Electrical contractors who fit out shops and workshops need a wall-mounted panel board that divides one three-phase, four-wire supply among 20 single-pole breakers. They buy it without breakers. On site they wire it, fit the breakers and screw on a cover to suit. One person hangs it. Later users only open the door and throw handles. A key keeps others out. The electrician takes the door off while wiring, but nobody may be able to do so while it is locked.

We are a sheet-metal switchgear maker and expect to sell 1,500 boards a year. We can't pay for press tools the size of the cabinet, and two fitters do all the assembly, so hand wiring inside must stay low. The works cost should stay under €230.

| Target or limit | Value |
|---|---|
| Supply | 400/230 V, 60 Hz, 250 A |
| Branches | 20, up to 32 A each |
| Fault | 10 kA, 17 kA peak |
| Live parts | clearance 5.5 mm, creepage 6.3 mm or more |
| Enclosure | indoors, IP30 when shut |
| Width × height × depth off wall | 600 × 800 × 180 mm at most |
| Mass | 22 kg at most |
| Door opening | 105° or more |
| Push on any fitted breaker | 150 N, no lasting bend |
| Pull on the locked door | 200 N, no lasting bend |

| Must accept | Sizes |
|---|---|
| Main breaker | 105 × 165 mm, four M4 at 35 × 126, M8 terminals 35 apart |
| Branch breakers | IEC 60715 rail 35 × 7.5, 80 to 90 mm long, 17.8 pitch, clamps for 5 × 1.5 pins |
| Supply from above | M63 glands; neutral 70 to 150 mm², earth 25 to 70 mm² |
| Loads from below | M20 or M25 glands, one a way; wires 1.5 to 16 mm² |

# The design

**Where 20 breakers go**

The supply comes in at the top and the loads leave at the bottom, so the main breaker sits high and the branches below it. Twenty ways in one column take 20 × 17.8 = 356 mm. Two columns of ten take 178. With the same wiring space above and below, two columns give a box 720 high and one column gives 898, which is over the 800 limit. A single row across the box would fit, but each conductor would then need a bend or a joint under the main breaker, whose terminals stand side by side. With two columns, three bars run straight down from those terminals and feed left and right.

The rails stand 124 each side of the centre. A breaker 90 long ends at 169, which leaves about 89 to the side wall for load wires. Neutral and earth bars beside the branches would each take about 50 for the bar and the wire bends, and the box would be 620 wide. I put them beside the main breaker instead, and the box stays at 520.

**Carrying 250 A**

A bought comb bar of 10 mm² would run at 25 A/mm², so it can't be the main conductor. Twenty wires from bars to breakers would mean 40 ends to prepare by hand. I choose three copper bars, 20 × 5, with ten copper straps across them. Each strap bolts to one bar, arches 8 over the other two and ends in a pin for a breaker on each side. The straps step from phase to phase, four, three and three, so neighbouring ways are on different phases.

The bars carry 250 / 100 = 2.5 A/mm². At the 7 mm support hole 65 mm² is left, or 3.8 A/mm² over a few millimetres. Aluminium would need about 20 × 8 for the same resistance, and plating at every joint.

At 17 kA peak and 35 centres the bars push each other with 2 × 10⁻⁷ × 17,000² / 0.035 = 1,650 N/m. Between supports 210 apart that is about 350 N. The bending moment is 1.65 × 210² / 8 = 9,100 N·mm, and on 328 mm³ at a strap hole it gives 28 MPa. Bought polyester insulators, 25 high with M6 inserts, hold the bars.

The neutral bar is also 20 × 5, on two insulators. The earth bar is 12 × 10 and leaves 50 mm² beside its studs, which stands 10 kA for (176 × 50 / 10,000)² = 0.77 s. Each carries a brass strip with 20 wire terminals and a tinned aluminium lug. A heel on each lug lies against the bar's edge, so the lug can't turn with its set screw. Both lugs face up, and the earth bar runs on past its top stud to carry its own.

**A frame that is built on the bench**

Fitters shouldn't work inside a deep box, so rails, bars and main breaker supports form one chassis. Two folded uprights carry four bridges. The uprights are 610 long and pass between the box's cover ledges, which are 630 apart. Four studs hold the chassis, with a nut behind and in front on each.

I size the bridges for the whole 150 N push at midspan: 150 × 282 / 4 = 10,575 N·mm. A flat strip 30 × 2 would see 529 MPa. With 12 mm lips the main bridge sees 75 MPa, and the bus bridge 78 at its centre hole. The rail, with 210 between supports and slots in its web, sees about 111. I allow 120 for this mild steel. The uprights are bent hardest, because the branch breakers stand close to them: a push on a top one puts 150 × 265 / 282 = 141 N on one upright. That bends it with about 18,300 N·mm. An upright 12 deep has 132 mm³ at a stud hole and would see about 139 MPa. I make them 14 deep, which gives 18,300 / 179 = 102 MPa.

Breakers differ in length, so the rails sit on saddles that slide 3 mm each way on the bus bridges. The pins then reach the clamps of breakers from 80 to 90 long.

**Box and door**

Box and door are mild steel, 1.5 thick. In 2 mm they would gain about 5 kg, and the board would weigh nearly 25. Stainless would cost several times as much per kilogram, and a dry room doesn't ask for it. Powder coating is enough.

Without large press tools the box is a folded wrapper with two welded ends. Parts with knockouts, dimples or drawn threads go to the turret punch, and so do the uprights and bus bridges; bottom end, door and stiffener go to the laser. Every fold has an inside radius of one thickness. The top has three M63 knockouts, one over the main breaker and one over each lug. The bottom has a window with a screwed gland plate, which holds ten M20 and ten M25 knockouts.

Removable hinge pins on the outside would defeat the lock. I hide them inside the door's edge, 9 in from the side and 13 in front of the box rim. The door's hinge-side flange has to swing through that 13, so it is lower than the others and leans in by 11°. Its edge sweeps a radius of 12.4. The frame leaves reach round the flange and stop it at 122°.

A lever handle 30 proud would bring the depth to 187. A bought flush latch with a key stands 4 proud at its button, and its tongue turns behind a welded steel keeper. I order it with a tongue of hardened spring steel and with a back plate that covers the whole of the handle's pocket.

**What is tooled and what is bought**

Fifteen thousand straps, 9,000 hinge leaves and 6,000 saddles a year pay for small press tools. Bars and terminal strips are sawn from stock sections, and lugs from an extrusion; all are drilled and tapped. Hinge pins are cold headed. Rails, insulators, latch and fasteners are bought.

**Order of work**

1. Press in the clinch parts, weld box and door, and powder coat with threads and earth points masked.
2. Fit the gland plate and the neutral's insulators.
3. On the bench set the saddles, then bolt up bridges, uprights, insulators, rails, bars and straps.
4. Lower the chassis onto its studs, fit the earth and neutral bars, and tighten.
5. Fit the latch, with thread lock on its tongue's two screws, hang the door on its three pins, connect its earth lead, and test insulation and earth continuity.

**Check against the brief**

- **Supply, 250 A:** the bar sections are sized for it. Temperature rise is to be tested; I estimate 20 W lost in the copper and 110 W with breakers.
- **Branches:** met, 20 ways. At 32 A a strap arm carries 2.4 A/mm² and its pin 4.3.
- **Fault:** 28 MPa in the bars; the whole board is to be tested at 10 kA.
- **Clearance and creepage:** met. The smallest clearance is 8, strap over bar. Creepage between phases is about 15, across two insulator tops and the gap between them.
- **IP30:** met narrowly by the gaps. The latch's plate runs 1.5 past the top of the handle's pocket. If it ended 3.5 below, a 2.5 probe might get past the shut handle and through a slot in the tongue. In the plate's own slot 2.3 at most is open above the handle's finger, and the handle shields the rest. The hinge slit is 1.8, or 2.1 with pin play, and the door's unwelded corners pass 2.2. The latch is still to be tested with the probe.
- **Size:** met, 520 × 725 × 161 with gland screws, wall dimples and latch button.
- **Mass:** met, 19.9 kg. For one person to hang it, its four plain 8 mm holes need studs set in the wall first.
- **Door opening:** met, 122°. The pins are covered when it is shut.
- **150 N push:** met by these sums. The rail sees about 111 MPa, an upright 102 and the bridges less, against my limit of 120.
- **200 N pull:** met by estimate in keeper and tongue. The tongue bears 16 off the middle of the keeper's 82 mm bar, which bends with 200 × 25 × 57² / 82² = 2,400 N·mm and sees about 190 MPa against 213 allowed. The latch's tongue, 2 thick, sees about 420, at which mild steel would bend for good; hardened spring steel yields above 1,000. The whole latch is still to be pulled at 200 N.
- **Interfaces:** met. A 150 mm² neutral core, about 20 thick, has some 105 of height in which to shift 25 from knockout to lug. It bends at a radius of (105² + 25²) / (4 × 25) = 117, nearly six diameters, where four is the least I allow. From a knockout 38 nearer the middle it would shift 45 and bend at 3.6. A 70 mm² earth core, about 14 thick, has some 130 in which to shift 40, and bends at (130² + 40²) / (4 × 40) = 116, about eight diameters. In a lug that faced the side wall, 46 away, it would turn at under three.
- **Cost:** not costed. Mild steel, stock sections, bought standard parts and press tools only for small pieces serve it. The latch's special tongue and plate add to it. Hand wiring is low: the door's earth lead is the only wire.

Some weak spots are still open. The small hidden hinges yield from an estimated 31 N if someone forces the door past its open stop; I would like 60, so stronger leaves or a door stay must be worked out. A strap's free end bends for good at about 6 N until its breaker is fitted, and needs a removable support until then. The main breaker's M4 threads are 3.7 long, which is all that the 2 mm sheet gives, where I want 4; main bridges of 2.5 mm sheet would give 4.2 with the same collar.

The board can be released once these three points are mended, and it has passed the tests named above and has been costed at under €230.

design.py (build123d, millimetres) builds the pieces and their assembly, and ends with product, the parts list, where each made piece names the folder of its shop programs. Its other words: bodies: what moves as one, the first standing still; joins: how the copies of a body hold; joints: a tree, each at 0 in the pose drawn; after: joints that move first; holds_by: the pair that keeps a setting, or hand, or load; stops: copies that meet at the end of a range; followers: pushed along until they touch; order: each copy with the way it comes from, and how far; show: about six seconds of the product at work; stands: false if it is held, hung or bolted down; mounted: what a wall, door or bench holds; pushed: stays until it is moved on; carries: the load of its use; yearly: how many are made in a year; spec: the ratings, loads, sizes and flows of such a product; harnesses: wires and cables with their ends, holds and runs, cut to length. Part 1 of 2:

FILE: design.py
"""Three-phase 250 A panel board with 20 ways, before its breakers and their cover are fitted."""
from math import cos, radians, sin, tan

from build123d import *

# Pieces are drawn with x to the right, y up and z out of the wall.
# Heights (_Y) count from the underside of the box, depths (_Z) from its back.

# Sheet steel; every inside bend radius is one thickness
T, CHASSIS_T, LEAF_T = 1.5, 2, 2.5
MID, CHASSIS_MID = T / 2, CHASSIS_T / 2
SEAM = 0.25
RELIEF, BRIDGE_RELIEF = 3.2, 4.2  # notch where two bends meet

# Box
BOX_W, BOX_H, BOX_D = 520, 720, 130
CENTRE_Y = BOX_H / 2
RIM, JAMB_RETURN = 25, 17
JAMB_X = BOX_W / 2 - RIM
LEDGE_H, LEDGE_Z = 45, 113
COVER_HOLE, COVER_PITCH, COVER_Y = 5, 260, 38  # for the tapping screws of the breaker cover
DIMPLE_D, DIMPLE_H, WALL_HOLE = 18, 5, 8
WALL_PITCH = (440, 612)
WINDOW = (466, 76)
GLAND_PLATE = (506, 116)
GLAND_SCREWS = [(x, z) for x in (-214, 0, 214) for z in (-50, 50)]
GLAND_SCREWS += [(x, z) for x in (-245, 245) for z in (-18, 18)]
GLAND_HOLE, CLINCH_NUT_HOLE = 5, 5.4
# A knockout is sheared right through but for its tabs, each of which parts at about 300 N
KNOCKOUT_H, KNOCKOUT_SLIT, KNOCKOUT_TAB, KNOCKOUT_TABS = 1.2, 0.1, 4, 3
LOAD_ROWS, LOAD_PITCH, LOAD_COLUMNS = {20.4: 16, 25.4: -19}, 45, 10  # gland holes M20 and M25, one a way
SUPPLY_D, SUPPLY_PITCH, SUPPLY_Z = 63.4, 188, 69  # gland holes M63, over the main breaker and each lug
LOAD_KNOCKOUTS = {d: [((k - (LOAD_COLUMNS - 1) / 2) * LOAD_PITCH, y) for k in range(LOAD_COLUMNS)] for d, y in LOAD_ROWS.items()}
SUPPLY_XS = (-SUPPLY_PITCH, 0, SUPPLY_PITCH)
LIFT = 5.1  # gland plate and screw heads under the box

# Door
DOOR_D, DOOR_RETURN = 22, 12
DOOR_OPEN, DOOR_STOP = 106, 122.1
DOOR_Z = BOX_D + DOOR_D - T  # inner face
SWING_GAP, LEAN = 1.8, 11  # the hinge-side flange is lower and leans in, to swing over the jamb
END_D = DOOR_D - 0.8  # top and bottom flanges stay clear, so that the door shuts on its latch side
END_TRIM = [(0, 0), (0, -END_D), (20, -END_D), ((DOOR_D - SWING_GAP) * tan(radians(LEAN)), SWING_GAP - DOOR_D)]
RIM_STUD = (-200, RIM / 2)  # earths the door from the bottom rim, outside the breaker cover's way
DOOR_STUD_Y, RING_T, LEAD_L = 110, 1, 122  # the door's earth lead
STIFFENER_W, STIFFENER_H, STIFFENER_L, STIFFENER_X = 24, 15, 676, -221
TACK_W, TACK_L, TACK_RELIEF, TACK_PITCH, TACKS = 6, 5.5, 4, 158, 5  # tabs for the five tack welds
CARD, CARD_AT = (104, 154), (0, 330)
LABEL, LABEL_AT = (74, 48), (206, 691)
CARD_T, CARD_CORNER = 0.3, 1
KEY_T, KEY_BOW, KEY_HOLE, KEY_AT = 2, (20, 15), 5, (205, 278)
KEY_BLADE = [(0, 2.5), (-13, 2.5), (-14.5, 1), (-16, 2.5), (-18, 1), (-20, 2), (-22, 1), (-22, -2.5), (0, -2.5)]
TAPE_W, TAPE_L, TAPE_T = 50, 58, 0.1

# Hinges
HINGE_PITCH = 280
HINGE_YS = [CENTRE_Y + k * HINGE_PITCH for k in (-1, 0, 1)]
PIN_INSET, PIN_RISE = 9, 13
PIN_X, PIN_Z = PIN_INSET - BOX_W / 2, BOX_D + PIN_RISE
PIN_D, PIN_L, PIN_HEAD_D, PIN_HEAD_H, PIN_HOLE = 5, 48, 8, 2, 5.3
PIN_CHAMFER, PIN_HEAD_R = 0.6, 1.2
LEAF_H, LEAF_REACH, LEAF_FOOT = 33, 16, 8.4
LEAF_WINDOW, LEAF_WINDOW_Z = 14, -5.5
KNUCKLE_ARC = 270
EAR_D, EAR_SPAN = 10, LEAF_H + 1

# Flush latch and keeper
LATCH_X, PLAY, CUTOUT_PLAY = 202, 0.2, 0.3
CASE_W, CASE_H, CASE_D = 18, 62, 13
BOSS_D, BOSS_H, BOSS_PITCH = 8, 7, 71
BEZEL = (26, 88, 3)
POCKET_W, POCKET_H, POCKET_Y = 14, 41, 8.5
BUTTON_D, BUTTON_L, BUTTON_Y, BUTTON_TRAVEL = 13, 9, -21, 3
AXLE_D, AXLE_Y, AXLE_Z, HANDLE_THROW = 3, 19.5, -5, 40
HANDLE_L, HANDLE_HEEL, HUB_D = 35.5, 5, 7
FINGER_D, FINGER_L, FINGER_SLOT = 4, 18, 5
PLATE_T, PLATE_H, PLATE_Y, PLATE_TAIL_D, PLATE_SLOT = 1.5, 51, 5, 10, 14  # covers the handle's pocket
PIVOT_D, PIVOT_TAP, PIVOT_HEAD_D, PIVOT_HEAD_H, PIVOT_PITCH = 3.5, 2.5, 6.6, 2, 13  # shoulder screws
TONGUE_T, TONGUE_L, TONGUE_DROP, TONGUE_THROW = 2, 62, 65, 61
TONGUE_OUTLINE = [(-5, -7), (TONGUE_L, -7), (TONGUE_L, 5), (19, 5), (11, 18), (-5, 18)]
TONGUE_Z = -CASE_D - PLATE_T - PLAY / 2
CLIP_WIRE, CLIP_W, CLIP_L, CLIP_RING, CLIP_Y = 2, 6, 40, 11, 7
KEEPER_H, KEEPER_LEG, KEEPER_BAR, KEEPER_D, KEEPER_R, KEEPER_PLAY = 108, 13, 5.5, 24, 4, 1.1
KEEPER_Z = DOOR_Z + T + TONGUE_Z + KEEPER_PLAY + KEEPER_BAR - KEEPER_D / 2

# Chassis
UPRIGHT_X, UPRIGHT_Z = 154, 20
UPRIGHT_W, UPRIGHT_D, UPRIGHT_L, UPRIGHT_Y = 24, 14, 610, 347
STUD_PITCH, STUD_L, STUD_HOLE = 594, 40, 7.5
BRIDGE_L, BRIDGE_W, BRIDGE_Z, BRIDGE_LIP, BRIDGE_FOOT = 284, 30, 50, 12, 22
BRIDGE_H = BRIDGE_Z - UPRIGHT_Z
CLINCH_STUD, FOOT_HOLE = 5, 6
COLLAR_H = 1.7  # drawn collars
MAIN_YS, MAIN_TAP = (385, 511), 4  # 250 A moulded-case breaker: four M4 at 35 x 126
BUS_YS = (105, 315)
MAIN_FEET, BUS_FEET = (0,), (-8.5, 8.5)
FOOT_YS = [y + k for ys, feet in ((MAIN_YS, MAIN_FEET), (BUS_YS, BUS_FEET)) for y in ys for k in feet]
BUS_Y = sum(BUS_YS) / 2
SADDLE_L, SADDLE_LIP, SADDLE_PLAY = 38, 14, 0.4
SADDLE_Z = BRIDGE_Z + T
SADDLE_TAP, SADDLE_SCREW_PITCH, SADDLE_SCREW_Z = 4, 18, 42.5
SADDLE_SLOT = (11, 5)  # the rail moves 3 each way, to suit breakers 80 to 90 long
RAIL_W, RAIL_H, RAIL_T, RAIL_TROUGH = 35, 7.5, 1, 27  # IEC 60715 hat rail TH 35-7.5
RAIL_L, RAIL_X = 246, 124
SADDLE_SCREW_XS = [x + k * SADDLE_SCREW_PITCH / 2 for x in (-RAIL_X, RAIL_X) for k in (-1, 1)]
RAIL_SLOT, RAIL_SLOT_PITCH, RAIL_SLOTS = (16, 5.3), 20, 12

# Bus
POLE_PITCH = 35
POLE_XS = (-POLE_PITCH, 0, POLE_PITCH)
BAR_W, BAR_T, BAR_ENDS = 20, 5, (86, 386)
TERMINAL_Y, TERMINAL_HOLE = 376, 8.4  # M8 terminal of the main breaker
BOLT, BOLT_HOLE = 6, 7
POST_D, POST_FLATS, POST_H, POST_RIM = 30, 22, 25, 5
POST_THREAD = 10  # depth of the blind inserts
BAR_Z = BRIDGE_Z + POST_H
STRAP_Z = BAR_Z + BAR_T
STRAP_T, STRAP_W, STRAP_RISE, STRAP_RAMP, STRAP_KNEE, STRAP_CORNER = 1.5, 9, 8, 10, 62, 0.8
PAD_L, PAD_W, PAD_FLAT, PAD_HOLE, STRAP_TAP = 14, 14, 18, 5.5, 5
TIP_W, TIP_L, TIP_R, TIP_X, WAY_PITCH = 5, 13.5, 2, 90, 17.8  # comb pin 5 x 1.5 for modular breakers
STRAPS = 10
STRAP_YS = [BUS_Y + ((STRAPS - 1) / 2 - k) * WAY_PITCH for k in range(STRAPS)]
PHASE_BARS = [dict(width=BAR_W, ends=BAR_ENDS, holes={TERMINAL_HOLE: [TERMINAL_Y], BOLT_HOLE: BUS_YS},
                   taps={STRAP_TAP: STRAP_YS[phase::3]}) for phase in range(3)]

# Neutral and earth
SIDE_X = 188
NEUTRAL_ENDS, NEUTRAL_POSTS, NEUTRAL_LUG_Y, NEUTRAL_STRIP_Y = (317, 559), (335, 522), 547, 429
NEUTRAL_Z = T + POST_H
EARTH_ENDS, EARTH_STUDS, EARTH_LUG_Y, EARTH_STRIP_Y = (327, 540), (335, 512), 532, 424
EARTH_W, EARTH_T, EARTH_Z = 12, 10, 10  # half a phase bar's section is left beside the holes
STRIP_W, STRIP_H, STRIP_L, STRIP_PITCH, STRIP_TAP = 10, 12, 158, 6.8, 4
STRIP_HOLE, STRIP_SINK_D, STRIP_SINK = 4.5, 7.5, 5  # the fixing screws are sunk, to be reached from the front
STRIP_FIXINGS = [k * STRIP_PITCH for k in (-8, 0, 8)]
STRIP_WAYS = [k * STRIP_PITCH for k in range(-11, 12) if k % 8]
WIRE_HOLE, WIRE_Z, SCREW_BACKED_OFF = 5.5, 4.8, 1.5  # 1.5 to 16 mm2
# A set screw is 2 narrower than its bore, and so runs on freely past its thread
NEUTRAL_LUG = dict(width=25, tang=24, tang_t=6.5, hole=TERMINAL_HOLE, body=25, height=34, floor=3.5, bore=18, screw=16,
                   heel=NEUTRAL_ENDS[1] - NEUTRAL_LUG_Y)  # lug M8, 70 to 150 mm2
EARTH_LUG = dict(width=17, tang=19, tang_t=3.5, hole=6.4, body=15, height=23, floor=2.5, bore=12, screw=10,
                 heel=EARTH_ENDS[1] - EARTH_LUG_Y)  # lug M6, 25 to 70 mm2
HEEL_W, HEEL_H = 6, 3  # lies against the bar's edge, so that a lug can't turn with its set screw
BORE_RUNOUT = 0.5
NEUTRAL_BAR = dict(width=BAR_W, ends=NEUTRAL_ENDS, holes={BOLT_HOLE: NEUTRAL_POSTS, TERMINAL_HOLE: [NEUTRAL_LUG_Y]},
                   taps={STRIP_TAP: [NEUTRAL_STRIP_Y + y for y in STRIP_FIXINGS]})
EARTH_BAR = dict(width=EARTH_W, t=EARTH_T, ends=EARTH_ENDS, holes={BOLT_HOLE: EARTH_STUDS},
                 taps={BOLT: [EARTH_LUG_Y], STRIP_TAP: [EARTH_STRIP_Y + y for y in STRIP_FIXINGS]})

# Washers (diameter, thickness): captive flat and spring washers by thread, and the single ones
WASHERS = {5: [(10, 1), (9.2, 1.2)], 6: [(12, 1.6), (11.8, 1.6)]}
TOOTHED_WASHER, STRIP_WASHER, LUG_WASHER, LUG_SPRING = (8, 0.5), (7, 0.5), (16, 1.6), (18, 2)

UP = (Align.CENTER, Align.CENTER, Align.MIN)
DOWN = (Align.CENTER, Align.CENTER, Align.MAX)


def mirrored(half):
    return [(-u, v) for u, v in reversed(half)] + half


def channel_line(width, depth, t=T):
    """A channel whose web has its outer face on z = 0."""
    return mirrored([((width - t) / 2, -t / 2), ((width - t) / 2, -depth)])


# Middle lines of the folded sections
WRAPPER_LINE = mirrored([(BOX_W / 2 - MID, MID), (BOX_W / 2 - MID, BOX_D - MID),
                         (JAMB_X + MID, BOX_D - MID), (JAMB_X + MID, BOX_D - JAMB_RETURN)])
END_LINE = [(MID, T), (MID, BOX_D - MID), (RIM - MID, BOX_D - MID), (RIM - MID, LEDGE_Z - MID), (LEDGE_H, LEDGE_Z - MID)]
FLANGE_DROP = DOOR_D - SWING_GAP - MID * (1 + sin(radians(LEAN)))
DOOR_LINE = [(MID - BOX_W / 2 + FLANGE_DROP * tan(radians(LEAN)), -MID - FLANGE_DROP), *mirrored([(BOX_W / 2 - MID, -MID)]),
             (BOX_W / 2 - MID, MID - DOOR_D), (BOX_W / 2 - DOOR_RETURN, MID - DOOR_D)]
BRIDGE_LINE = mirrored([(BRIDGE_L / 2 - CHASSIS_MID, -CHASSIS_MID), (BRIDGE_L / 2 - CHASSIS_MID, CHASSIS_MID - BRIDGE_H),
                        (BRIDGE_L / 2 + BRIDGE_FOOT, CHASSIS_MID - BRIDGE_H)])
LIP_LINE = channel_line(BRIDGE_W, BRIDGE_LIP, CHASSIS_T)
UPRIGHT_LINE = channel_line(UPRIGHT_W, UPRIGHT_D, CHASSIS_T)
TACK_LINE = [(MID - STIFFENER_W / 2, -2 * T), (MID - STIFFENER_W / 2, MID - STIFFENER_H),
             (-STIFFENER_W / 2 - TACK_L, MID - STIFFENER_H)]
LEAF_LINE = [(LEAF_REACH - LEAF_FOOT, LEAF_T / 2 - PIN_RISE), (LEAF_REACH - LEAF_T / 2, LEAF_T / 2 - PIN_RISE),
             (LEAF_REACH - LEAF_T / 2, (PIN_HOLE + LEAF_T) / 2), (0, (PIN_HOLE + LEAF_T) / 2)]
SADDLE_LINE = channel_line(BRIDGE_W + 2 * T + SADDLE_PLAY, SADDLE_LIP)
RAIL_LINE = mirrored([((RAIL_TROUGH - RAIL_T) / 2, RAIL_T / 2), ((RAIL_TROUGH - RAIL_T) / 2, RAIL_H - RAIL_T / 2),
                      (RAIL_W / 2, RAIL_H - RAIL_T / 2)])


def strap_line(pad_x):
    """A strap lies on its own bar at pad_x and arches over the others."""
    low, high, foot = STRAP_T / 2, STRAP_T / 2 + STRAP_RISE, PAD_FLAT / 2
    ends = mirrored([(STRAP_KNEE, high), (STRAP_KNEE + STRAP_RAMP, low), (TIP_X, low)])
    dip = mirrored([(foot, low), (foot + STRAP_RAMP, high)])
    return ends[:3] + [(pad_x + x, z) for x, z in dip] + ends[3:]


def folded(line, width, t=T, plane=Plane.XZ):
    """A strip bent along its middle line."""
    with BuildPart() as strip:
        with BuildSketch(plane):
            with BuildLine():
                FilletPolyline(*line, radius=1.5 * t)
            trace(line_width=t)
        extrude(amount=width / 2, both=True)
    return strip.part


def tray_sides(line, width, span, t=T, relief=RELIEF, plane=Plane.XZ):
    """Two opposite sides of a tray, relieved where their bends meet its corners."""
    with BuildPart() as sides:
        add(folded(line, width, t, plane))
        split(bisect_by=Plane.XY.offset(-relief), keep=Keep.BOTTOM)
        add(folded(line, span - 2 * relief, t, plane))
    return sides.part


def make_wrapper():
    with BuildPart() as wrapper:
        add(folded(WRAPPER_LINE, BOX_H))
        with GridLocations(*WALL_PITCH, 2, 2):
            Cone(DIMPLE_D / 2, DIMPLE_D / 2 + DIMPLE_H, DIMPLE_H, align=DOWN)
            with Locations((0, 0, T)):
                Cone(DIMPLE_D / 2, DIMPLE_D / 2 + DIMPLE_H, DIMPLE_H, align=DOWN, mode=Mode.SUBTRACT)
            Hole(WALL_HOLE / 2)
        with Locations([(-SIDE_X, y - CENTRE_Y) for y in NEUTRAL_POSTS]):
            Hole(BOLT / 2)  # for clinch studs
    return wrapper.part


def end_plate():
    with BuildSketch() as plate:
        with Locations((0, (BOX_D - SEAM) / 2)):
            Rectangle(BOX_W - 2 * T - 2 * SEAM, BOX_D - 2 * T - SEAM)
        with Locations((0, BOX_D)):  # room for the jambs' returns
            Rectangle(2 * (JAMB_X + T + SEAM), 2 * (JAMB_RETURN + SEAM), mode=Mode.SUBTRACT)
        rows = plate.vertices().group_by(Axis.Y)
        fillet(rows[0] + rows[-1], T)
    return plate.sketch


def gland_opening():
    with BuildSketch() as opening, Locations((0, BOX_D / 2)):
        RectangleRounded(*WINDOW, 1)
        with Locations(GLAND_SCREWS):
            Circle(CLINCH_NUT_HOLE / 2)
    return opening.sketch


def with_knockouts(sheet, d, places):
    with BuildSketch() as slits:
        Circle((d + KNOCKOUT_SLIT) / 2)
        Circle((d - KNOCKOUT_SLIT) / 2, mode=Mode.SUBTRACT)
        with PolarLocations(d / 2, KNOCKOUT_TABS, 90):
            Rectangle(T, KNOCKOUT_TAB, mode=Mode.SUBTRACT)
    cut = extrude(slits.sketch, amount=T + KNOCKOUT_H)
    with BuildPart() as punched:
        add(sheet)
        with Locations(places):
            Cylinder(d / 2, T + KNOCKOUT_H, align=UP)
            Cylinder(d / 2, KNOCKOUT_H, align=UP, mode=Mode.SUBTRACT)
            add(cut, mode=Mode.SUBTRACT)
    return punched.part


def box_end():
    with BuildPart() as end:
        extrude(Plane.XZ * end_plate(), amount=-T)
        add(folded(END_LINE, 2 * (JAMB_X - SEAM), plane=Plane.YZ))
        with Locations((0, COVER_Y, LEDGE_Z)), GridLocations(COVER_PITCH, 0, 2, 1):
            Hole(COVER_HOLE / 2)
    return end.part


def make_top_end():
    return with_knockouts(box_end(), SUPPLY_D, [Location((x, 0, SUPPLY_Z), (-90, 0, 0)) for x in SUPPLY_XS])


def make_bottom_end():
    with BuildPart() as end:
        add(box_end())
        extrude(Plane.XZ * gland_opening(), amount=-T, mode=Mode.SUBTRACT)
        with Locations((*RIM_STUD, BOX_D)):
            Hole(CLINCH_STUD / 2, T)
    return end.part


def make_gland_plate():
    with BuildPart() as plate:
        Box(*GLAND_PLATE, T, align=UP)
        with Locations(GLAND_SCREWS):
            Hole(GLAND_HOLE / 2)
    punched = plate.part
    for d, row in LOAD_KNOCKOUTS.items():
        punched = with_knockouts(punched, d, row)
    return punched


def make_keeper():
    with BuildPart() as keeper:
        with BuildSketch() as outline:
            Rectangle(KEEPER_D, KEEPER_H)
            fillet(outline.vertices().group_by(Axis.X)[-1], KEEPER_R)
            with Locations((-KEEPER_BAR, 0)):
                RectangleRounded(KEEPER_D, KEEPER_H - 2 * KEEPER_LEG, 1, mode=Mode.SUBTRACT)
        extrude(amount=LEAF_T)
    return keeper.part


def latch_opening():
    with BuildSketch() as opening, Locations((LATCH_X, 0)):
        Rectangle(CASE_W + 2 * CUTOUT_PLAY, CASE_H + 2 * CUTOUT_PLAY)
        SlotCenterToCenter(BOSS_PITCH, BOSS_D + 2 * CUTOUT_PLAY, rotation=90)
    return opening.sketch


def make_door():
    """A folded tray; its flanges meet in lapped corners, which are not welded."""
    with BuildPart() as door:
        add(tray_sides(channel_line(BOX_H, END_D), BOX_W, BOX_W, plane=Plane.YZ))
        with BuildSketch(Plane.XZ), Locations((-BOX_W / 2, 0)):
            Polygon(*END_TRIM, align=None)
        extrude(amount=BOX_H, both=True, mode=Mode.SUBTRACT)
        add(tray_sides(DOOR_LINE, BOX_H - 2 * T - 2 * SEAM, BOX_H))
        extrude(latch_opening(), amount=-T, mode=Mode.SUBTRACT)
    return door.part


def make_stiffener():
    tab = folded(TACK_LINE, TACK_W)
    with BuildPart() as stiffener:
        add(folded(channel_line(STIFFENER_W, STIFFENER_H), STIFFENER_L))
        with GridLocations(0, TACK_PITCH, 1, TACKS):
            with Locations((-STIFFENER_W / 2, 0, -STIFFENER_H)):
                Box(4 * T, TACK_W + 2 * T, 2 * TACK_RELIEF, mode=Mode.SUBTRACT)
            add(tab)
        with Locations((0, DOOR_STUD_Y - CENTRE_Y)):
            Hole(CLINCH_STUD / 2)
    return stiffener.part


def make_frame_leaf():
    """Reaches round the door's flange, which stops against it when fully open."""
    with BuildPart() as leaf:
        with BuildSketch(Plane.YZ), Locations((0, (PIN_HOLE + LEAF_T) / 2)):
            Rectangle(LEAF_H, LEAF_T)
        revolve(axis=-Axis.Y, revolution_arc=KNUCKLE_ARC)
        add(folded(LEAF_LINE, LEAF_H, LEAF_T))
        with Locations((0, 0, LEAF_WINDOW_Z)):
            Box(3 * LEAF_REACH, LEAF_WINDOW, PIN_RISE, align=UP, mode=Mode.SUBTRACT)
    return leaf.part


def make_door_leaf():
    rise = DOOR_Z - PIN_Z
    with BuildPart() as leaf:
        add(folded(channel_line(EAR_SPAN + 2 * T, rise + EAR_D), 2 * EAR_D, plane=Plane.YZ))
        with BuildSketch(Plane.XZ):
            SlotCenterToCenter(2 * rise, EAR_D, rotation=90)
            with Locations((0, -rise)):
                Circle(PIN_HOLE / 2, mode=Mode.SUBTRACT)
        extrude(amount=EAR_SPAN, both=True, mode=Mode.INTERSECT)
    return leaf.part


def make_hinge_pin():
    with BuildPart() as pin:
        Cylinder(PIN_D / 2, PIN_L, align=DOWN)
        Cylinder(PIN_HEAD_D / 2, PIN_HEAD_H, align=UP)
        chamfer(pin.edges().sort_by(Axis.Z)[0], PIN_CHAMFER)
        fillet(pin.edges().sort_by(Axis.Z)[-1], PIN_HEAD_R)
    return pin.part


def make_card(size):
    with BuildPart() as card:
        with BuildSketch():
            RectangleRounded(*size, CARD_CORNER)
        extrude(amount=CARD_T)
    return card.part


def make_upright():
    with BuildPart() as upright:
        add(folded(UPRIGHT_LINE, UPRIGHT_L, CHASSIS_T))
        with GridLocations(0, STUD_PITCH, 1, 2):
            Hole(STUD_HOLE / 2)
        with Locations([(0, y - UPRIGHT_Y) for y in FOOT_YS]):
            Hole(CLINCH_STUD / 2)
    return upright.part


def bridge(feet):
    """A lipped beam on two legs, with stud holes in its feet."""
    with BuildPart() as beam:
        add(tray_sides(BRIDGE_LINE, BRIDGE_W, BRIDGE_W, CHASSIS_T, BRIDGE_RELIEF))
        add(folded(LIP_LINE, BRIDGE_L - 2 * BRIDGE_RELIEF, CHASSIS_T, Plane.YZ))
        with Locations([(x, y) for x in (-UPRIGHT_X, UPRIGHT_X) for y in feet]):
            Hole(FOOT_HOLE / 2)
    return beam.part


def make_main_bridge():
    with BuildPart() as beam:
        add(bridge(MAIN_FEET))
        with Locations((0, 0, -CHASSIS_T)), GridLocations(POLE_PITCH, 0, 2, 1):
            Cylinder((MAIN_TAP + CHASSIS_T) / 2, COLLAR_H, align=DOWN)
            Hole(MAIN_TAP / 2)
    return beam.part


def make_bus_bridge():
    with BuildPart() as beam:
        add(bridge(BUS_FEET))
        with GridLocations(POLE_PITCH, 0, 3, 1):
            Hole(BOLT_HOLE / 2)
        with Locations([Location((x, BRIDGE_W / 2, SADDLE_SCREW_Z - BRIDGE_Z), (-90, 0, 0)) for x in SADDLE_SCREW_XS]):
            Hole(SADDLE_TAP / 2, CHASSIS_T)
    return beam.part


def make_saddle():
    with BuildPart() as saddle:
        add(folded(SADDLE_LINE, SADDLE_L, plane=Plane.YZ))
        Hole(CLINCH_STUD / 2)
        with BuildSketch(Plane.XZ), Locations((0, SADDLE_SCREW_Z - SADDLE_Z)), GridLocations(SADDLE_SCREW_PITCH, 0, 2, 1):
            SlotOverall(*SADDLE_SLOT)
        extrude(amount=BRIDGE_W, both=True, mode=Mode.SUBTRACT)
    return saddle.part


def make_bar(width, ends, holes, taps, t=BAR_T):
    with BuildPart() as bar:
        Box(width, ends[1] - ends[0], t, align=(Align.CENTER, Align.MIN, Align.MIN))
        for d, heights in (holes | taps).items():
            with Locations([(0, y - ends[0]) for y in heights]):
                Hole(d / 2)
    return bar.part


def make_strap(pad_x):
    with BuildPart() as strap:
        add(folded(strap_line(pad_x), 2 * PAD_W, STRAP_T))
        with BuildSketch() as outline:
            RectangleRounded(2 * TIP_X, TIP_W, TIP_R)
            Rectangle(2 * (TIP_X - TIP_L), STRAP_W)
            with Locations((pad_x, 0)):
                Rectangle(PAD_L, PAD_W)
            fillet([v for v in outline.vertices() if abs(v.X) < TIP_X - TIP_L / 2 and abs(v.Y) < PAD_W / 2 - 1], STRAP_CORNER)
        extrude(amount=2 * STRAP_RISE, both=True, mode=Mode.INTERSECT)
        with Locations((pad_x, 0)):
            Hole(PAD_HOLE / 2)
    return strap.part


def make_terminal_strip():
    with BuildPart() as strip:
        Box(STRIP_W, STRIP_L, STRIP_H, align=UP)
        with Locations([(0, y, WIRE_Z) for y in STRIP_WAYS]):
            Cylinder(WIRE_HOLE / 2, STRIP_W, rotation=(0, 90, 0), mode=Mode.SUBTRACT)
            Cylinder(STRIP_TAP / 2, STRIP_H, align=UP, mode=Mode.SUBTRACT)
        with Locations([(0, y, STRIP_H) for y in STRIP_FIXINGS]):
            CounterBoreHole(STRIP_HOLE / 2, STRIP_SINK_D / 2, STRIP_SINK)
    return strip.part


def make_lug(width, tang, tang_t, hole, body, height, floor, bore, screw, heel):
    with BuildPart() as lug:
        Box(width, tang, tang_t, align=UP)
        Hole(hole / 2)
        with Locations((0, heel + HEEL_W / 2)):
            Box(width, HEEL_W, HEEL_H, align=DOWN)
        with Locations((0, (tang + body) / 2)):
            Box(width, body, height, align=UP)
            with Locations((0, 0, floor + bore / 2)):
                Cylinder(bore / 2, body + 2 * BORE_RUNOUT, rotation=(90, 0, 0), mode=Mode.SUBTRACT)
                Cylinder(screw / 2, height, align=UP, mode=Mode.SUBTRACT)
    return lug.part


# Bought: slotted rail, cropped to length, and stand-off insulators
def make_rail():
    with BuildPart() as rail:
        add(folded(RAIL_LINE, RAIL_L, RAIL_T))
        with BuildSketch(), GridLocations(0, RAIL_SLOT_PITCH, 1, RAIL_SLOTS):
            SlotOverall(*RAIL_SLOT, rotation=90)
        extrude(amount=RAIL_T, mode=Mode.SUBTRACT)
    return rail.part


def make_insulator():
    with BuildPart() as post:
        with BuildSketch(Plane.XZ) as half:
            rim, waist = POST_D / 2, POST_FLATS / 2 - 1
            neck = POST_RIM + rim - waist
            Polygon((0, 0), (rim, 0), (rim, POST_RIM), (waist, neck), (waist, POST_H - neck),
                    (rim, POST_H - POST_RIM), (rim, POST_H), (0, POST_H), align=None)
            fillet(half.vertices().group_by(Axis.X)[-1], 2)
        revolve(axis=Axis.Z)
        with BuildSketch(Plane.XY.offset(POST_RIM)):
            RegularPolygon(POST_FLATS / 2, 6, major_radius=False, rotation=30)
        extrude(amount=POST_H - 2 * POST_RIM)
        with Locations((0, 0, 0), (0, 0, POST_H)):
            Hole(BOLT / 2, POST_THREAD)
    return post.part


# Bought: the flush latch, whose springs, catch and lock lie inside it. The door's outer face is z = 0.
def make_latch_case():
    with BuildPart() as case:
        with BuildSketch():
            RectangleRounded(*BEZEL[:2], 5)
        extrude(amount=BEZEL[2])
        chamfer(case.edges().group_by(Axis.Z)[-1], 1)
        Box(CASE_W, CASE_H, CASE_D, align=DOWN)
        with BuildSketch():
            SlotCenterToCenter(BOSS_PITCH, BOSS_D, rotation=90)
            with GridLocations(0, BOSS_PITCH, 1, 2):
                Circle(BOSS_D / 4, mode=Mode.SUBTRACT)
        extrude(amount=-BOSS_H)
        with Locations((0, POCKET_Y)):
            Box(POCKET_W, POCKET_H, 2 * CASE_D, mode=Mode.SUBTRACT)
        with Locations((0, BUTTON_Y)):
            Hole((BUTTON_D + PLAY) / 2, BUTTON_L + BUTTON_TRAVEL)
        with Locations((0, CLIP_Y, -T)):
            Box(CASE_W, CLIP_W, CLIP_WIRE, align=DOWN, mode=Mode.SUBTRACT)
        with Locations((0, AXLE_Y, AXLE_Z)):
            Cylinder(AXLE_D / 2, CASE_W, rotation=(0, 90, 0))
    return case.part


def make_latch_plate():
    with BuildPart() as plate:
        with BuildSketch():
            with Locations((0, PLATE_Y)):
                Rectangle(CASE_W, PLATE_H)
            with Locations((0, BUTTON_Y)):
                Circle(PLATE_TAIL_D / 2)
            with Locations((0, AXLE_Y)):
                Rectangle(FINGER_SLOT, PLATE_SLOT, mode=Mode.SUBTRACT)
                with GridLocations(PIVOT_PITCH, 0, 2, 1):
                    Circle(PIVOT_TAP / 2, mode=Mode.SUBTRACT)
        extrude(amount=-PLATE_T)
    return plate.part


def make_latch_screw():
    """Its shoulder seats on the plate, and leaves the tongue free."""
    with BuildPart() as screw:
        with Locations((0, 0, TONGUE_T + PLAY)):
            add(make_screw(PIVOT_D, TONGUE_T + PLAY, PIVOT_HEAD_D, PIVOT_HEAD_H))
        Cylinder(PIVOT_TAP / 2, PLATE_T, align=DOWN)
    return screw.part


def make_latch_handle():
    with BuildPart() as handle:
        with BuildSketch(Plane.YZ):
            face, tail, r = BEZEL[2] - AXLE_Z, HANDLE_HEEL - HANDLE_L, HUB_D / 2
            Polygon((HANDLE_HEEL, face), (tail, face), (tail, -AXLE_Z), (-r, -AXLE_Z), (-r, 0), (r, 0), align=None)
            Circle(r)
        extrude(amount=POCKET_W / 2 - PLAY, both=True)
        with Locations(Rot(HANDLE_THROW / 2, 0, 0)):
            Cylinder(FINGER_D / 2, FINGER_L, align=DOWN)
        fillet(handle.edges().sort_by(Axis.Z)[0], 1.5)
        Cylinder((AXLE_D + PLAY / 2) / 2, POCKET_W, rotation=(0, 90, 0), mode=Mode.SUBTRACT)
    return handle.part


def make_latch_tongue():
    """Turns on one screw; the other runs in the arc, the handle's finger in the straight slot."""
    with BuildPart() as tongue:
        with BuildSketch() as outline:
            Polygon(*TONGUE_OUTLINE, align=None)
            fillet(outline.vertices(), 5)
            Circle((PIVOT_D + PLAY / 2) / 2, mode=Mode.SUBTRACT)
            with BuildLine(mode=Mode.PRIVATE):
                arc = CenterArc((0, 0), PIVOT_PITCH, TONGUE_DROP - TONGUE_THROW, TONGUE_THROW)
            SlotArc(arc, PIVOT_D + PLAY, mode=Mode.SUBTRACT)
            with PolarLocations(0.7 * PIVOT_PITCH, 1, TONGUE_DROP - TONGUE_THROW / 2):
                SlotCenterToCenter(PIVOT_PITCH / 2, FINGER_SLOT, mode=Mode.SUBTRACT)
        extrude(amount=-TONGUE_T)
    return tongue.part


def make_latch_button():
    with BuildPart() as button:
        with Locations((0, 0, BEZEL[2] + 1)):
            Cylinder(BUTTON_D / 2, BUTTON_L + BEZEL[2] + 1, align=DOWN)
            chamfer(button.edges().sort_by(Axis.Z)[-1], 0.6)
            Box(KEY_T + PLAY, 5.5, 12, align=DOWN, mode=Mode.SUBTRACT)  # keyway
    return button.part


def make_latch_clip():
    """A hairpin with a ring; it wedges through the case behind the door."""
    with BuildPart() as clip:
        with BuildSketch():
            SlotOverall(CLIP_L, CLIP_W)
            with Locations((-CLIP_L / 2, 0)):
                Circle(CLIP_RING / 2)
                Circle(CLIP_RING / 2 - CLIP_WIRE, mode=Mode.SUBTRACT)
            SlotOverall(CLIP_L - 2 * CLIP_WIRE, CLIP_W - 2 * CLIP_WIRE, mode=Mode.SUBTRACT)
        extrude(amount=-CLIP_WIRE)
    return clip.part


def make_key():
    with BuildPart() as key:
        with BuildSketch():
            Polygon(*KEY_BLADE, align=None)
            RectangleRounded(*KEY_BOW, 5)
            with Locations((KEY_BOW[0] / 4, 0)):
                Circle(KEY_HOLE / 2, mode=Mode.SUBTRACT)
        extrude(amount=-KEY_T)
    return key.part


def make_key_tape():
    edge = KEY_BOW[1] / 2 + PLAY
    line = mirrored([(edge, -KEY_T - TAPE_T / 2), (edge + 3 * KEY_T, -TAPE_T / 2), (TAPE_L / 2, -TAPE_T / 2)])
    return folded(line, TAPE_W, TAPE_T, Plane.YZ)


# Bought: fasteners. Serrations, knurls, the washers' splits and cones and the clinch studs' flush heads are left off
def make_screw(d, length, head_d, head_h, washers=(), hexagon=False):
    """Pan or hexagon head; captive washers (diameter, thickness) take up part of the length."""
    with BuildPart() as screw:
        z = 0
        for washer_d, washer_t in washers:
            with Locations((0, 0, z)):
                Cylinder(washer_d / 2, washer_t, align=UP)
            z += washer_t
        with BuildSketch(Plane.XY.offset(z)):
            RegularPolygon(head_d / 2, 6, major_radius=False) if hexagon else Circle(head_d / 2)
        extrude(amount=head_h)
        with Locations((0, 0, z)):
            Cylinder(d / 2, length, align=DOWN)
        if not hexagon:
            fillet(screw.edges().sort_by(Axis.Z)[-1], head_h / 2)
            with Locations((0, 0, z + head_h)), PolarLocations(0, 2, angular_range=180):
                Box(0.9 * d, 0.2 * d, head_h, mode=Mode.SUBTRACT)
    return screw.part


def make_strip_screw():
    with BuildPart() as screw:
        Cylinder(STRIP_WASHER[0] / 2, STRIP_WASHER[1] + STRIP_TAP, align=UP)  # washer and cap head
        with BuildSketch(screw.faces().sort_by(Axis.Z)[-1]):
            RegularPolygon(3 / 2, 6, major_radius=False)
        extrude(amount=-2.2, mode=Mode.SUBTRACT)
        Cylinder(STRIP_TAP / 2, 12 - STRIP_WASHER[1], align=DOWN)
    return screw.part


def make_set_screw(d, length):
    with BuildPart() as screw:
        Cylinder(d / 2, length, align=DOWN)
        with BuildSketch():
            RegularPolygon(d / 4, 6, major_radius=False)
        extrude(amount=-0.4 * length, mode=Mode.SUBTRACT)
    return screw.part


def make_flange_nut(d, flats, flange):
    with BuildPart() as nut:
        with BuildSketch():
            RegularPolygon(flats / 2, 6, major_radius=False)
        extrude(amount=d)
        Cylinder(flange / 2, 1.1, align=UP)
        with Locations((0, 0, 1.1)):
            Cone(flange / 2, flats / 2 - 0.2, 1, align=UP)
        Hole(d / 2)
    return nut.part


def make_nut(d, flats, height):
    with BuildPart() as nut:
        with BuildSketch():
            RegularPolygon(flats / 2, 6, major_radius=False)
        extrude(amount=height)
        Hole(d / 2)
    return nut.part


def make_washer(d, t):
    with BuildPart() as washer:
        Cylinder(d / 2, t, align=UP)
        Hole(TERMINAL_HOLE / 2)
    return washer.part


def make_clinch_nut():
    with BuildPart() as nut:
        Cylinder(7.9 / 2, 2, align=UP)
        Cylinder(CLINCH_NUT_HOLE / 2, 0.9, align=DOWN)
        Hole(4 / 2)
    return nut.part


def make_stud(d, length):
    with BuildPart() as stud:
        Cylinder(d / 2, length, align=UP)
        chamfer(stud.edges().sort_by(Axis.Z)[-1], 0.6)
    return stud.part


def make_insulator_stud():
    """Its head stays proud of the sheet, in the room that the dimples keep behind the box."""
    with BuildPart() as stud:
        add(make_stud(BOLT, 10))
        Cylinder(11.4 / 2, 1.5, align=DOWN)
    return stud.part


def make_weld_stud():
    with BuildPart() as stud:
        Cylinder(7.5 / 2, 1, align=UP)
        chamfer(stud.edges().group_by(Axis.Z)[-1], 0.25)
        Cylinder(BOLT / 2 - 0.33, 2, align=UP)
        add(Pos(0, 0, 2) * make_stud(BOLT, STUD_L - 2))
    return stud.part


def at(x, y, z):
    """A place in the box: to the right, above its underside, in front of its back."""
    return Location((x, -z, LIFT + y), (90, 0, 0))


def on_door(x, y, z):
    """A place on the shut door, swung open with it."""
    return Pos(PIN_X, -PIN_Z) * Rot(0, 0, -DOOR_OPEN) * Pos(-PIN_X, PIN_Z) * at(x, y, z)


FLIP = Rot(0, 180, 0)
LATCH = on_door(LATCH_X, CENTRE_Y, DOOR_Z + T)
AXLE = LATCH * Pos(0, AXLE_Y, AXLE_Z)
TONGUE = LATCH * Pos(-PIVOT_PITCH / 2, AXLE_Y, TONGUE_Z)
GLAND = Pos(0, -BOX_D / 2, LIFT - T)
STIFFENER = on_door(STIFFENER_X, CENTRE_Y, DOOR_Z - STIFFENER_H) * FLIP
EARTH_POINTS = [at(*RIM_STUD, BOX_D), STIFFENER * Pos(0, DOOR_STUD_Y - CENTRE_Y)]
FEET = [at(x, y, UPRIGHT_Z) for x in (-UPRIGHT_X, UPRIGHT_X) for y in FOOT_YS]
CHASSIS_STUDS = [(x, UPRIGHT_Y + y) for x in (-UPRIGHT_X, UPRIGHT_X) for y in (-STUD_PITCH / 2, STUD_PITCH / 2)]
CLAMPED = [(x, y, UPRIGHT_Z - CHASSIS_T, UPRIGHT_Z) for x, y in CHASSIS_STUDS]  # each weld stud, and the faces its nuts bear on
CLAMPED += [(SIDE_X, y, EARTH_Z, EARTH_Z + EARTH_T) for y in EARTH_STUDS]
SADDLES = [at(x, y - SADDLE_PLAY / 2, SADDLE_Z) for y in BUS_YS for x in (-RAIL_X, RAIL_X)]
SADDLE_SCREWS = [at(x, y + BRIDGE_W / 2 + T, SADDLE_SCREW_Z) * Rot(-90, 0, 0) for y in BUS_YS for x in SADDLE_SCREW_XS]
BUS_POSTS = [at(x, y, BRIDGE_Z) for y in BUS_YS for x in POLE_XS]
POSTS = BUS_POSTS + [at(-SIDE_X, y, T) for y in NEUTRAL_POSTS]
STRIPS = [at(-SIDE_X, NEUTRAL_STRIP_Y, NEUTRAL_Z + BAR_T), at(SIDE_X, EARTH_STRIP_Y, EARTH_Z + EARTH_T)]
NEUTRAL_LUG_AT = at(-SIDE_X, NEUTRAL_LUG_Y, NEUTRAL_Z + BAR_T)
LUG_BACK, LUG_FRONT = NEUTRAL_LUG_AT * Pos(0, 0, -BAR_T) * FLIP, NEUTRAL_LUG_AT * Pos(0, 0, NEUTRAL_LUG["tang_t"])
EARTH_LUG_AT = at(SIDE_X, EARTH_LUG_Y, EARTH_Z + EARTH_T)


def lug_top(lug):
    return Pos(0, (lug["tang"] + lug["body"]) / 2, lug["height"])

if __name__ == "__main__":
    frame_leaf, door_leaf, hinge_pin = make_frame_leaf(), make_door_leaf(), make_hinge_pin()
    upright, main_bridge, bus_bridge = make_upright(), make_main_bridge(), make_bus_bridge()
    saddle, rail, insulator = make_saddle(), make_rail(), make_insulator()
    outer_strap, centre_strap, strip = make_strap(-POLE_PITCH), make_strap(0), make_terminal_strip()
    terminal_screw, strip_screw = make_screw(STRIP_TAP, 10, 6, 2.6), make_strip_screw()
    bonding_screw, strap_screw = make_screw(4, 10, 8, 3.1, [TOOTHED_WASHER]), make_screw(5, 10, 9.5, 3.7, WASHERS[5])
    bolt = {length: make_screw(BOLT, length, 10, 4, WASHERS[BOLT], hexagon=True) for length in (12, 16)}
    nut_m5, nut_m6, clinch_nut = make_flange_nut(5, 8, 11.8), make_flange_nut(6, 10, 14.2), make_clinch_nut()
    weld_stud, post_stud = make_weld_stud(), make_insulator_stud()
    short_stud, rail_stud = make_stud(CLINCH_STUD, 10), make_stud(CLINCH_STUD, 16)
    latch_screw, lug_washer = make_latch_screw(), make_washer(*LUG_WASHER)
    assembly = Compound(children=[
        at(0, CENTRE_Y, 0) * make_wrapper(),  # Wrapper-1
        at(0, BOX_H, 0) * Rot(0, 0, 180) * make_top_end(),  # Top end-1
        at(0, 0, 0) * make_bottom_end(),  # Bottom end-1
        *[GLAND * Pos(x, y, 2 * T) * clinch_nut for x, y in GLAND_SCREWS],  # Clinch nut
        GLAND * make_gland_plate(),  # Gland plate-1
        *[GLAND * Pos(x, y) * FLIP * bonding_screw for x, y in GLAND_SCREWS],  # Gland plate screw
        at(JAMB_X, CENTRE_Y, KEEPER_Z) * Rot(0, -90, 0) * make_keeper(),  # Keeper-1
        *[at(PIN_X, y, PIN_Z) * frame_leaf for y in HINGE_YS],  # Frame leaf
        *[at(x, y, T) * weld_stud for x, y, back, front in CLAMPED],  # Weld stud
        *[at(x, y, back) * FLIP * nut_m6 for x, y, back, front in CLAMPED],  # Back nut
        *[at(x, y, front) * nut_m6 for x, y, back, front in CLAMPED],  # Front nut
        *[at(-SIDE_X, y, 0) * post_stud for y in NEUTRAL_POSTS],  # Insulator stud
        *[at(x, UPRIGHT_Y, UPRIGHT_Z) * upright for x in (-UPRIGHT_X, UPRIGHT_X)],  # Upright
        *[at(0, y, BRIDGE_Z) * main_bridge for y in MAIN_YS],  # Main bridge
        *[at(0, y, BRIDGE_Z) * bus_bridge for y in BUS_YS],  # Bus bridge
        *[place * Pos(0, 0, -CHASSIS_T) * short_stud for place in FEET],  # Bridge stud
        *[place * Pos(0, 0, CHASSIS_T) * nut_m5 for place in FEET],  # Bridge nut
        *[place * saddle for place in SADDLES],  # Rail saddle
        *[place * bonding_screw for place in SADDLE_SCREWS],  # Saddle screw
        *[place * Pos(0, 0, -T) * rail_stud for place in SADDLES],  # Rail stud
        *[at(x, BUS_Y - SADDLE_PLAY / 2, SADDLE_Z) * rail for x in (-RAIL_X, RAIL_X)],  # DIN rail
        *[place * Pos(0, 0, RAIL_T) * nut_m5 for place in SADDLES],  # Rail nut
        *[place * insulator for place in POSTS],  # Insulator
        *[place * Pos(0, 0, -CHASSIS_T) * FLIP * bolt[12] for place in BUS_POSTS],  # Insulator bolt
        *[place * Pos(0, 0, POST_H + BAR_T) * bolt[16] for place in POSTS],  # Bar bolt
        at(POLE_XS[0], BAR_ENDS[0], BAR_Z) * make_bar(**PHASE_BARS[0]),  # Busbar L1-1
        at(POLE_XS[1], BAR_ENDS[0], BAR_Z) * make_bar(**PHASE_BARS[1]),  # Busbar L2-1
        at(POLE_XS[2], BAR_ENDS[0], BAR_Z) * make_bar(**PHASE_BARS[2]),  # Busbar L3-1
        *[at(0, y, STRAP_Z) * Rot(0, 0, 90 * phase) * outer_strap for phase in (0, 2) for y in STRAP_YS[phase::3]],  # Outer strap
        *[at(0, y, STRAP_Z) * centre_strap for y in STRAP_YS[1::3]],  # Centre strap
        *[at(POLE_XS[k % 3], y, STRAP_Z + STRAP_T) * strap_screw for k, y in enumerate(STRAP_YS)],  # Strap screw
        at(-SIDE_X, NEUTRAL_ENDS[0], NEUTRAL_Z) * make_bar(**NEUTRAL_BAR),  # Neutral bar-1
        at(SIDE_X, EARTH_ENDS[0], EARTH_Z) * make_bar(**EARTH_BAR),  # Earth bar-1
        *[place * strip for place in STRIPS],  # Terminal strip
        *[place * Pos(0, y, STRIP_H + SCREW_BACKED_OFF) * terminal_screw for place in STRIPS for y in STRIP_WAYS],  # Terminal screw
        *[place * Pos(0, y, STRIP_H - STRIP_SINK) * strip_screw for place in STRIPS for y in STRIP_FIXINGS],  # Strip screw
        NEUTRAL_LUG_AT * make_lug(**NEUTRAL_LUG),  # Neutral lug-1
        NEUTRAL_LUG_AT * lug_top(NEUTRAL_LUG) * make_set_screw(NEUTRAL_LUG["screw"], 20),  # Neutral set screw-1
        *[place * lug_washer for place in (LUG_BACK, LUG_FRONT)],  # Lug washer
        LUG_BACK * Pos(0, 0, LUG_WASHER[1]) * make_screw(8, 30, 13, 5.3, hexagon=True),  # Neutral lug bolt-1
        LUG_FRONT * Pos(0, 0, LUG_WASHER[1]) * make_washer(*LUG_SPRING),  # Conical washer-1
        LUG_FRONT * Pos(0, 0, LUG_WASHER[1] + LUG_SPRING[1]) * make_nut(8, 13, 6.8),  # Neutral lug nut-1
        EARTH_LUG_AT * make_lug(**EARTH_LUG),  # Earth lug-1
        EARTH_LUG_AT * lug_top(EARTH_LUG) * make_set_screw(EARTH_LUG["screw"], 16),  # Earth set screw-1
        EARTH_LUG_AT * Pos(0, 0, EARTH_LUG["tang_t"]) * bolt[16],  # Earth lug bolt-1
        on_door(0, CENTRE_Y, DOOR_Z + T) * make_door(),  # Door-1
        STIFFENER * make_stiffener(),  # Stiffener-1
        *[place * Pos(0, 0, -T) * short_stud for place in EARTH_POINTS],  # Earth stud
        *[place * Pos(0, 0, RING_T) * nut_m5 for place in EARTH_POINTS],  # Earth nut
        *[on_door(PIN_X, y - (EAR_SPAN - LEAF_H) / 2, DOOR_Z) * door_leaf for y in HINGE_YS],  # Door leaf
        *[Pos(PIN_X, -PIN_Z, LIFT + y + LEAF_H / 2 + T) * hinge_pin for y in HINGE_YS],  # Hinge pin
        LATCH * make_latch_case(),  # Latch case-1
        LATCH * Pos(0, 0, -CASE_D) * make_latch_plate(),  # Latch plate-1
        *[LATCH * Pos(x / 2, AXLE_Y, -CASE_D - PLATE_T) * FLIP * latch_screw for x in (-PIVOT_PITCH, PIVOT_PITCH)],  # Latch screw
        AXLE * Rot(-HANDLE_THROW, 0, 0) * make_latch_handle(),  # Latch handle-1
        TONGUE * Rot(0, 0, -TONGUE_DROP) * make_latch_tongue(),  # Latch tongue-1
        LATCH * Pos(0, BUTTON_Y) * make_latch_button(),  # Latch button-1
        LATCH * Pos(0, CLIP_Y, -T) * make_latch_clip(),  # Latch clip-1
        on_door(*CARD_AT, DOOR_Z - CARD_T) * make_card(CARD),  # Circuit card-1
        on_door(*LABEL_AT, DOOR_Z - CARD_T) * make_card(LABEL),  # Label-1
        on_door(*KEY_AT, DOOR_Z) * make_key(),  # Key-1
        on_door(LATCH_X, KEY_AT[1], DOOR_Z) * make_key_tape(),  # Key tape-1
    ])

PAINT = "#bdbca8 paint"
FRONT, BACK, ABOVE, BELOW = (0, -1, 0), (0, 1, 0), (0, 0, 1), (0, 0, -1)
ALONG_DOOR = Vector(cos(radians(DOOR_OPEN)), -sin(radians(DOOR_OPEN)), 0)
OUTSIDE = ALONG_DOOR.cross(Vector(ABOVE))
ALONG_FLANGE = OUTSIDE.rotate(Axis.Z, -LEAN)


def copies(name, last, first=1):
    return [f"{name}-{n}" for n in range(first, last + 1)]


def put(names, way=FRONT, travel=150):
    return {"put": names, "from": way, "travel": travel}


def over_ledge(names):
    return {"put": names, "path": [(0, -STUD_L, 0), (0, 0, 12), (0, -150, 0)]}


def group(name, first, *steps):
    return {"group": name, "steps": [{"put": first}, *steps]}


def made(material, finish, *names):
    return {name: {"folder": name.lower().replace(" ", "_"), "material": material, "finish": finish} for name in names}


def thread(male, d, start, end):
    return {"male": male, "d": d, "pitch": {4: 0.7, 5: 0.8, 6: 1}[d], "from": [0, 0, start], "to": [0, 0, end]}


def threaded(name, material, finish, *sizes):
    return {"bought": name, "material": material, "finish": finish, "threads": [thread(*sizes)]}


def with_washers(head, d, length):
    name = f"{head} screw M{d} x {length} with captive spring lock washer and flat washer, DIN 6900"
    return threaded(name, "steel, class 8.8", "zinc steel", True, d, 0, sum(t for _, t in WASHERS[d]) - length)


def serrated_nut(d):
    return threaded(f"serrated flange nut M{d}, class 8, zinc plated, DIN 6923", "steel, class 8", "zinc steel", False, d, 0, d)


def ring(n, out):
    point = EARTH_POINTS[n - 1]
    return {"on": f"Earth stud-{n}", "by": "ring M5", "at": point.position, "out": out, "row": point.z_axis.direction}


def of_latch(material, finish):
    return {"bought": "push-button flush latch with key lock, 26 x 88, hardened spring steel tongue, plate over the whole pocket",
            "material": material, "finish": finish}


product = {
    "name": "Panel board 250 A, three-phase, 20 ways",
    "yearly": 1500,
    "pieces": {
        **made("steel DC01", PAINT, "Wrapper", "Top end", "Bottom end", "Gland plate", "Door", "Stiffener",
               "Upright", "Main bridge", "Bus bridge", "Rail saddle"),
        **made("structural steel S355", PAINT, "Frame leaf", "Door leaf", "Keeper"),  # the forming grade S355MC
        **made("cold-heading steel C10C", "zinc steel", "Hinge pin"),
        **made("copper ETP", "copper", "Busbar L1", "Busbar L2", "Busbar L3", "Outer strap", "Centre strap",
               "Neutral bar", "Earth bar"),
        **made("brass C360", "brass", "Terminal strip"),
        **made("aluminium 6101-T6", "tin", "Neutral lug", "Earth lug"),
        **made("card", "white paper", "Circuit card", "Label"),
        "DIN rail": {"bought": f"slotted hat rail TH 35-7.5, IEC 60715, zinc passivated yellow, {RAIL_L} long",
                     "material": "steel DC01", "finish": "#b39a4d zinc steel"},
        "Insulator": {"bought": "busbar insulator 25 high M6", "material": "BMC with brass inserts", "finish": "#8a1020 plastic",
                      "grams": 30, "threads": [thread(False, BOLT, 0, POST_THREAD), thread(False, BOLT, POST_H, POST_H - POST_THREAD)]},
        "Weld stud": threaded("weld stud M6 x 40, ISO 13918 PT, steel 4.8, nickel plated", "mild steel S235", "nickel",
                              True, BOLT, 2, STUD_L),
        "Clinch nut": {"bought": "CLINCH M4"},
        "Insulator stud": threaded("self-clinching stud M6 x 10 with raised head, for sheet from 1 mm", "zinc steel", "zinc steel",
                                   True, BOLT, T, 10),
        "Rail stud": {"bought": "STUD M5x16"},
        "Bridge stud": {"bought": "STUD M5x10"},
        "Earth stud": {"bought": "STUD M5x10"},
        **{name: serrated_nut(6) for name in ("Back nut", "Front nut")},
        **{name: serrated_nut(5) for name in ("Rail nut", "Bridge nut", "Earth nut")},
        # The washers' teeth cut through the powder, and earth the gland plate and the rails
        **{name: threaded("pan head screw M4 x 10 with captive serrated lock washer, DIN 6900", "steel, class 8.8", "zinc steel",
                          True, 4, 0, TOOTHED_WASHER[1] - 10) for name in ("Gland plate screw", "Saddle screw")},
        "Strip screw": threaded("socket cap screw M4 x 12 with conical lock washer 7 x 0.5", "steel, class 8.8", "zinc steel",
                                True, STRIP_TAP, 0, STRIP_WASHER[1] - 12),
        "Strap screw": with_washers("pan head", 5, 10),
        "Insulator bolt": with_washers("hexagon", 6, 12),
        "Bar bolt": with_washers("hexagon", 6, 16),
        "Earth lug bolt": with_washers("hexagon", 6, 16),
        "Neutral lug bolt": {"bought": "ISO4017 M8x30", "finish": "zinc steel"},
        "Neutral lug nut": {"bought": "ISO4032 M8", "finish": "zinc steel"},
        "Lug washer": {"bought": "ISO7089 M8"},
        "Conical washer": {"bought": "conical spring washer M8, 8.4 x 18 x 2, DIN 6796", "material": "spring steel", "finish": "zinc steel"},
        "Terminal screw": threaded("terminal screw M4 x 10, small head 6, cross recess", "zinc steel", "zinc steel", True, STRIP_TAP, 0, -10),
        "Neutral set screw": {"bought": "ISO4026 M16x20", "finish": "zinc steel"},
        "Earth set screw": {"bought": "ISO4026 M10x16", "finish": "zinc steel"},
        "Latch case": of_latch("zinc", "chrome"),
        "Latch handle": of_latch("zinc", "chrome"),
        "Latch button": of_latch("zinc", "chrome"),
        "Latch plate": of_latch("steel DC01", "zinc steel"),
        "Latch tongue": of_latch("spring steel", "zinc steel"),
        "Latch screw": of_latch("brass C260", "brass"),
        "Latch clip": {"bought": "hairpin retaining clip of the flush latch", "material": "spring steel", "finish": "zinc steel"},
        "Key": {"bought": "key of the flush latch", "material": "brass C260", "finish": "nickel"},
        "Key tape": {"bought": "clear adhesive tape 50 wide", "material": "PET", "finish": "clear"},
    },
    "bodies": {
        "box": ["Wrapper-1"],
        "door": ["Door-1", "Stiffener-1", "Earth stud-2", "Earth nut-2", *copies("Door leaf", 3), *copies("Hinge pin", 3),
                 "Latch case-1", "Latch plate-1", *copies("Latch screw", 2), "Latch clip-1",
                 "Circuit card-1", "Label-1", "Key-1", "Key tape-1"],
        "handle": ["Latch handle-1"],
        "tongue": ["Latch tongue-1"],
        "button": ["Latch button-1"],
    },
    "joins": [
        # MIG stitch welds, the hinge leaves in a jig; the weld studs by capacitor discharge
        *[["Wrapper-1", name, "weld"] for name in
          ["Top end-1", "Bottom end-1", "Keeper-1", *copies("Frame leaf", 3), *copies("Weld stud", 6)]],
        *[[name, "Door-1", "weld"] for name in ["Stiffener-1", *copies("Door leaf", 3)]],
        # Clinched, with no interference: the sheet flows round the ribs of studs and nuts and into their groove
        *[[f"Rail stud-{n}", f"Rail saddle-{n}", "press"] for n in range(1, 5)],
        *[[f"Bridge stud-{n + 1}", f"Upright-{n // 6 + 1}", "press"] for n in range(12)],
        *[[name, "Wrapper-1", "press"] for name in copies("Insulator stud", 2)],
        *[[name, "Bottom end-1", "press"] for name in [*copies("Clinch nut", 10), "Earth stud-1"]],
        ["Earth stud-2", "Stiffener-1", "press"],
        *[[f"Hinge pin-{n}", f"Door leaf-{n}", "rests"] for n in range(1, 4)],
        ["Latch clip-1", "Latch case-1", "clamp"],
        *[[name, "Latch plate-1", "glue"] for name in copies("Latch screw", 2)],  # thread lock
        *[[name, "Door-1", "glue"] for name in ["Circuit card-1", "Label-1", "Key tape-1"]],  # self-adhesive
        ["Key-1", "Key tape-1", "glue"],
    ],
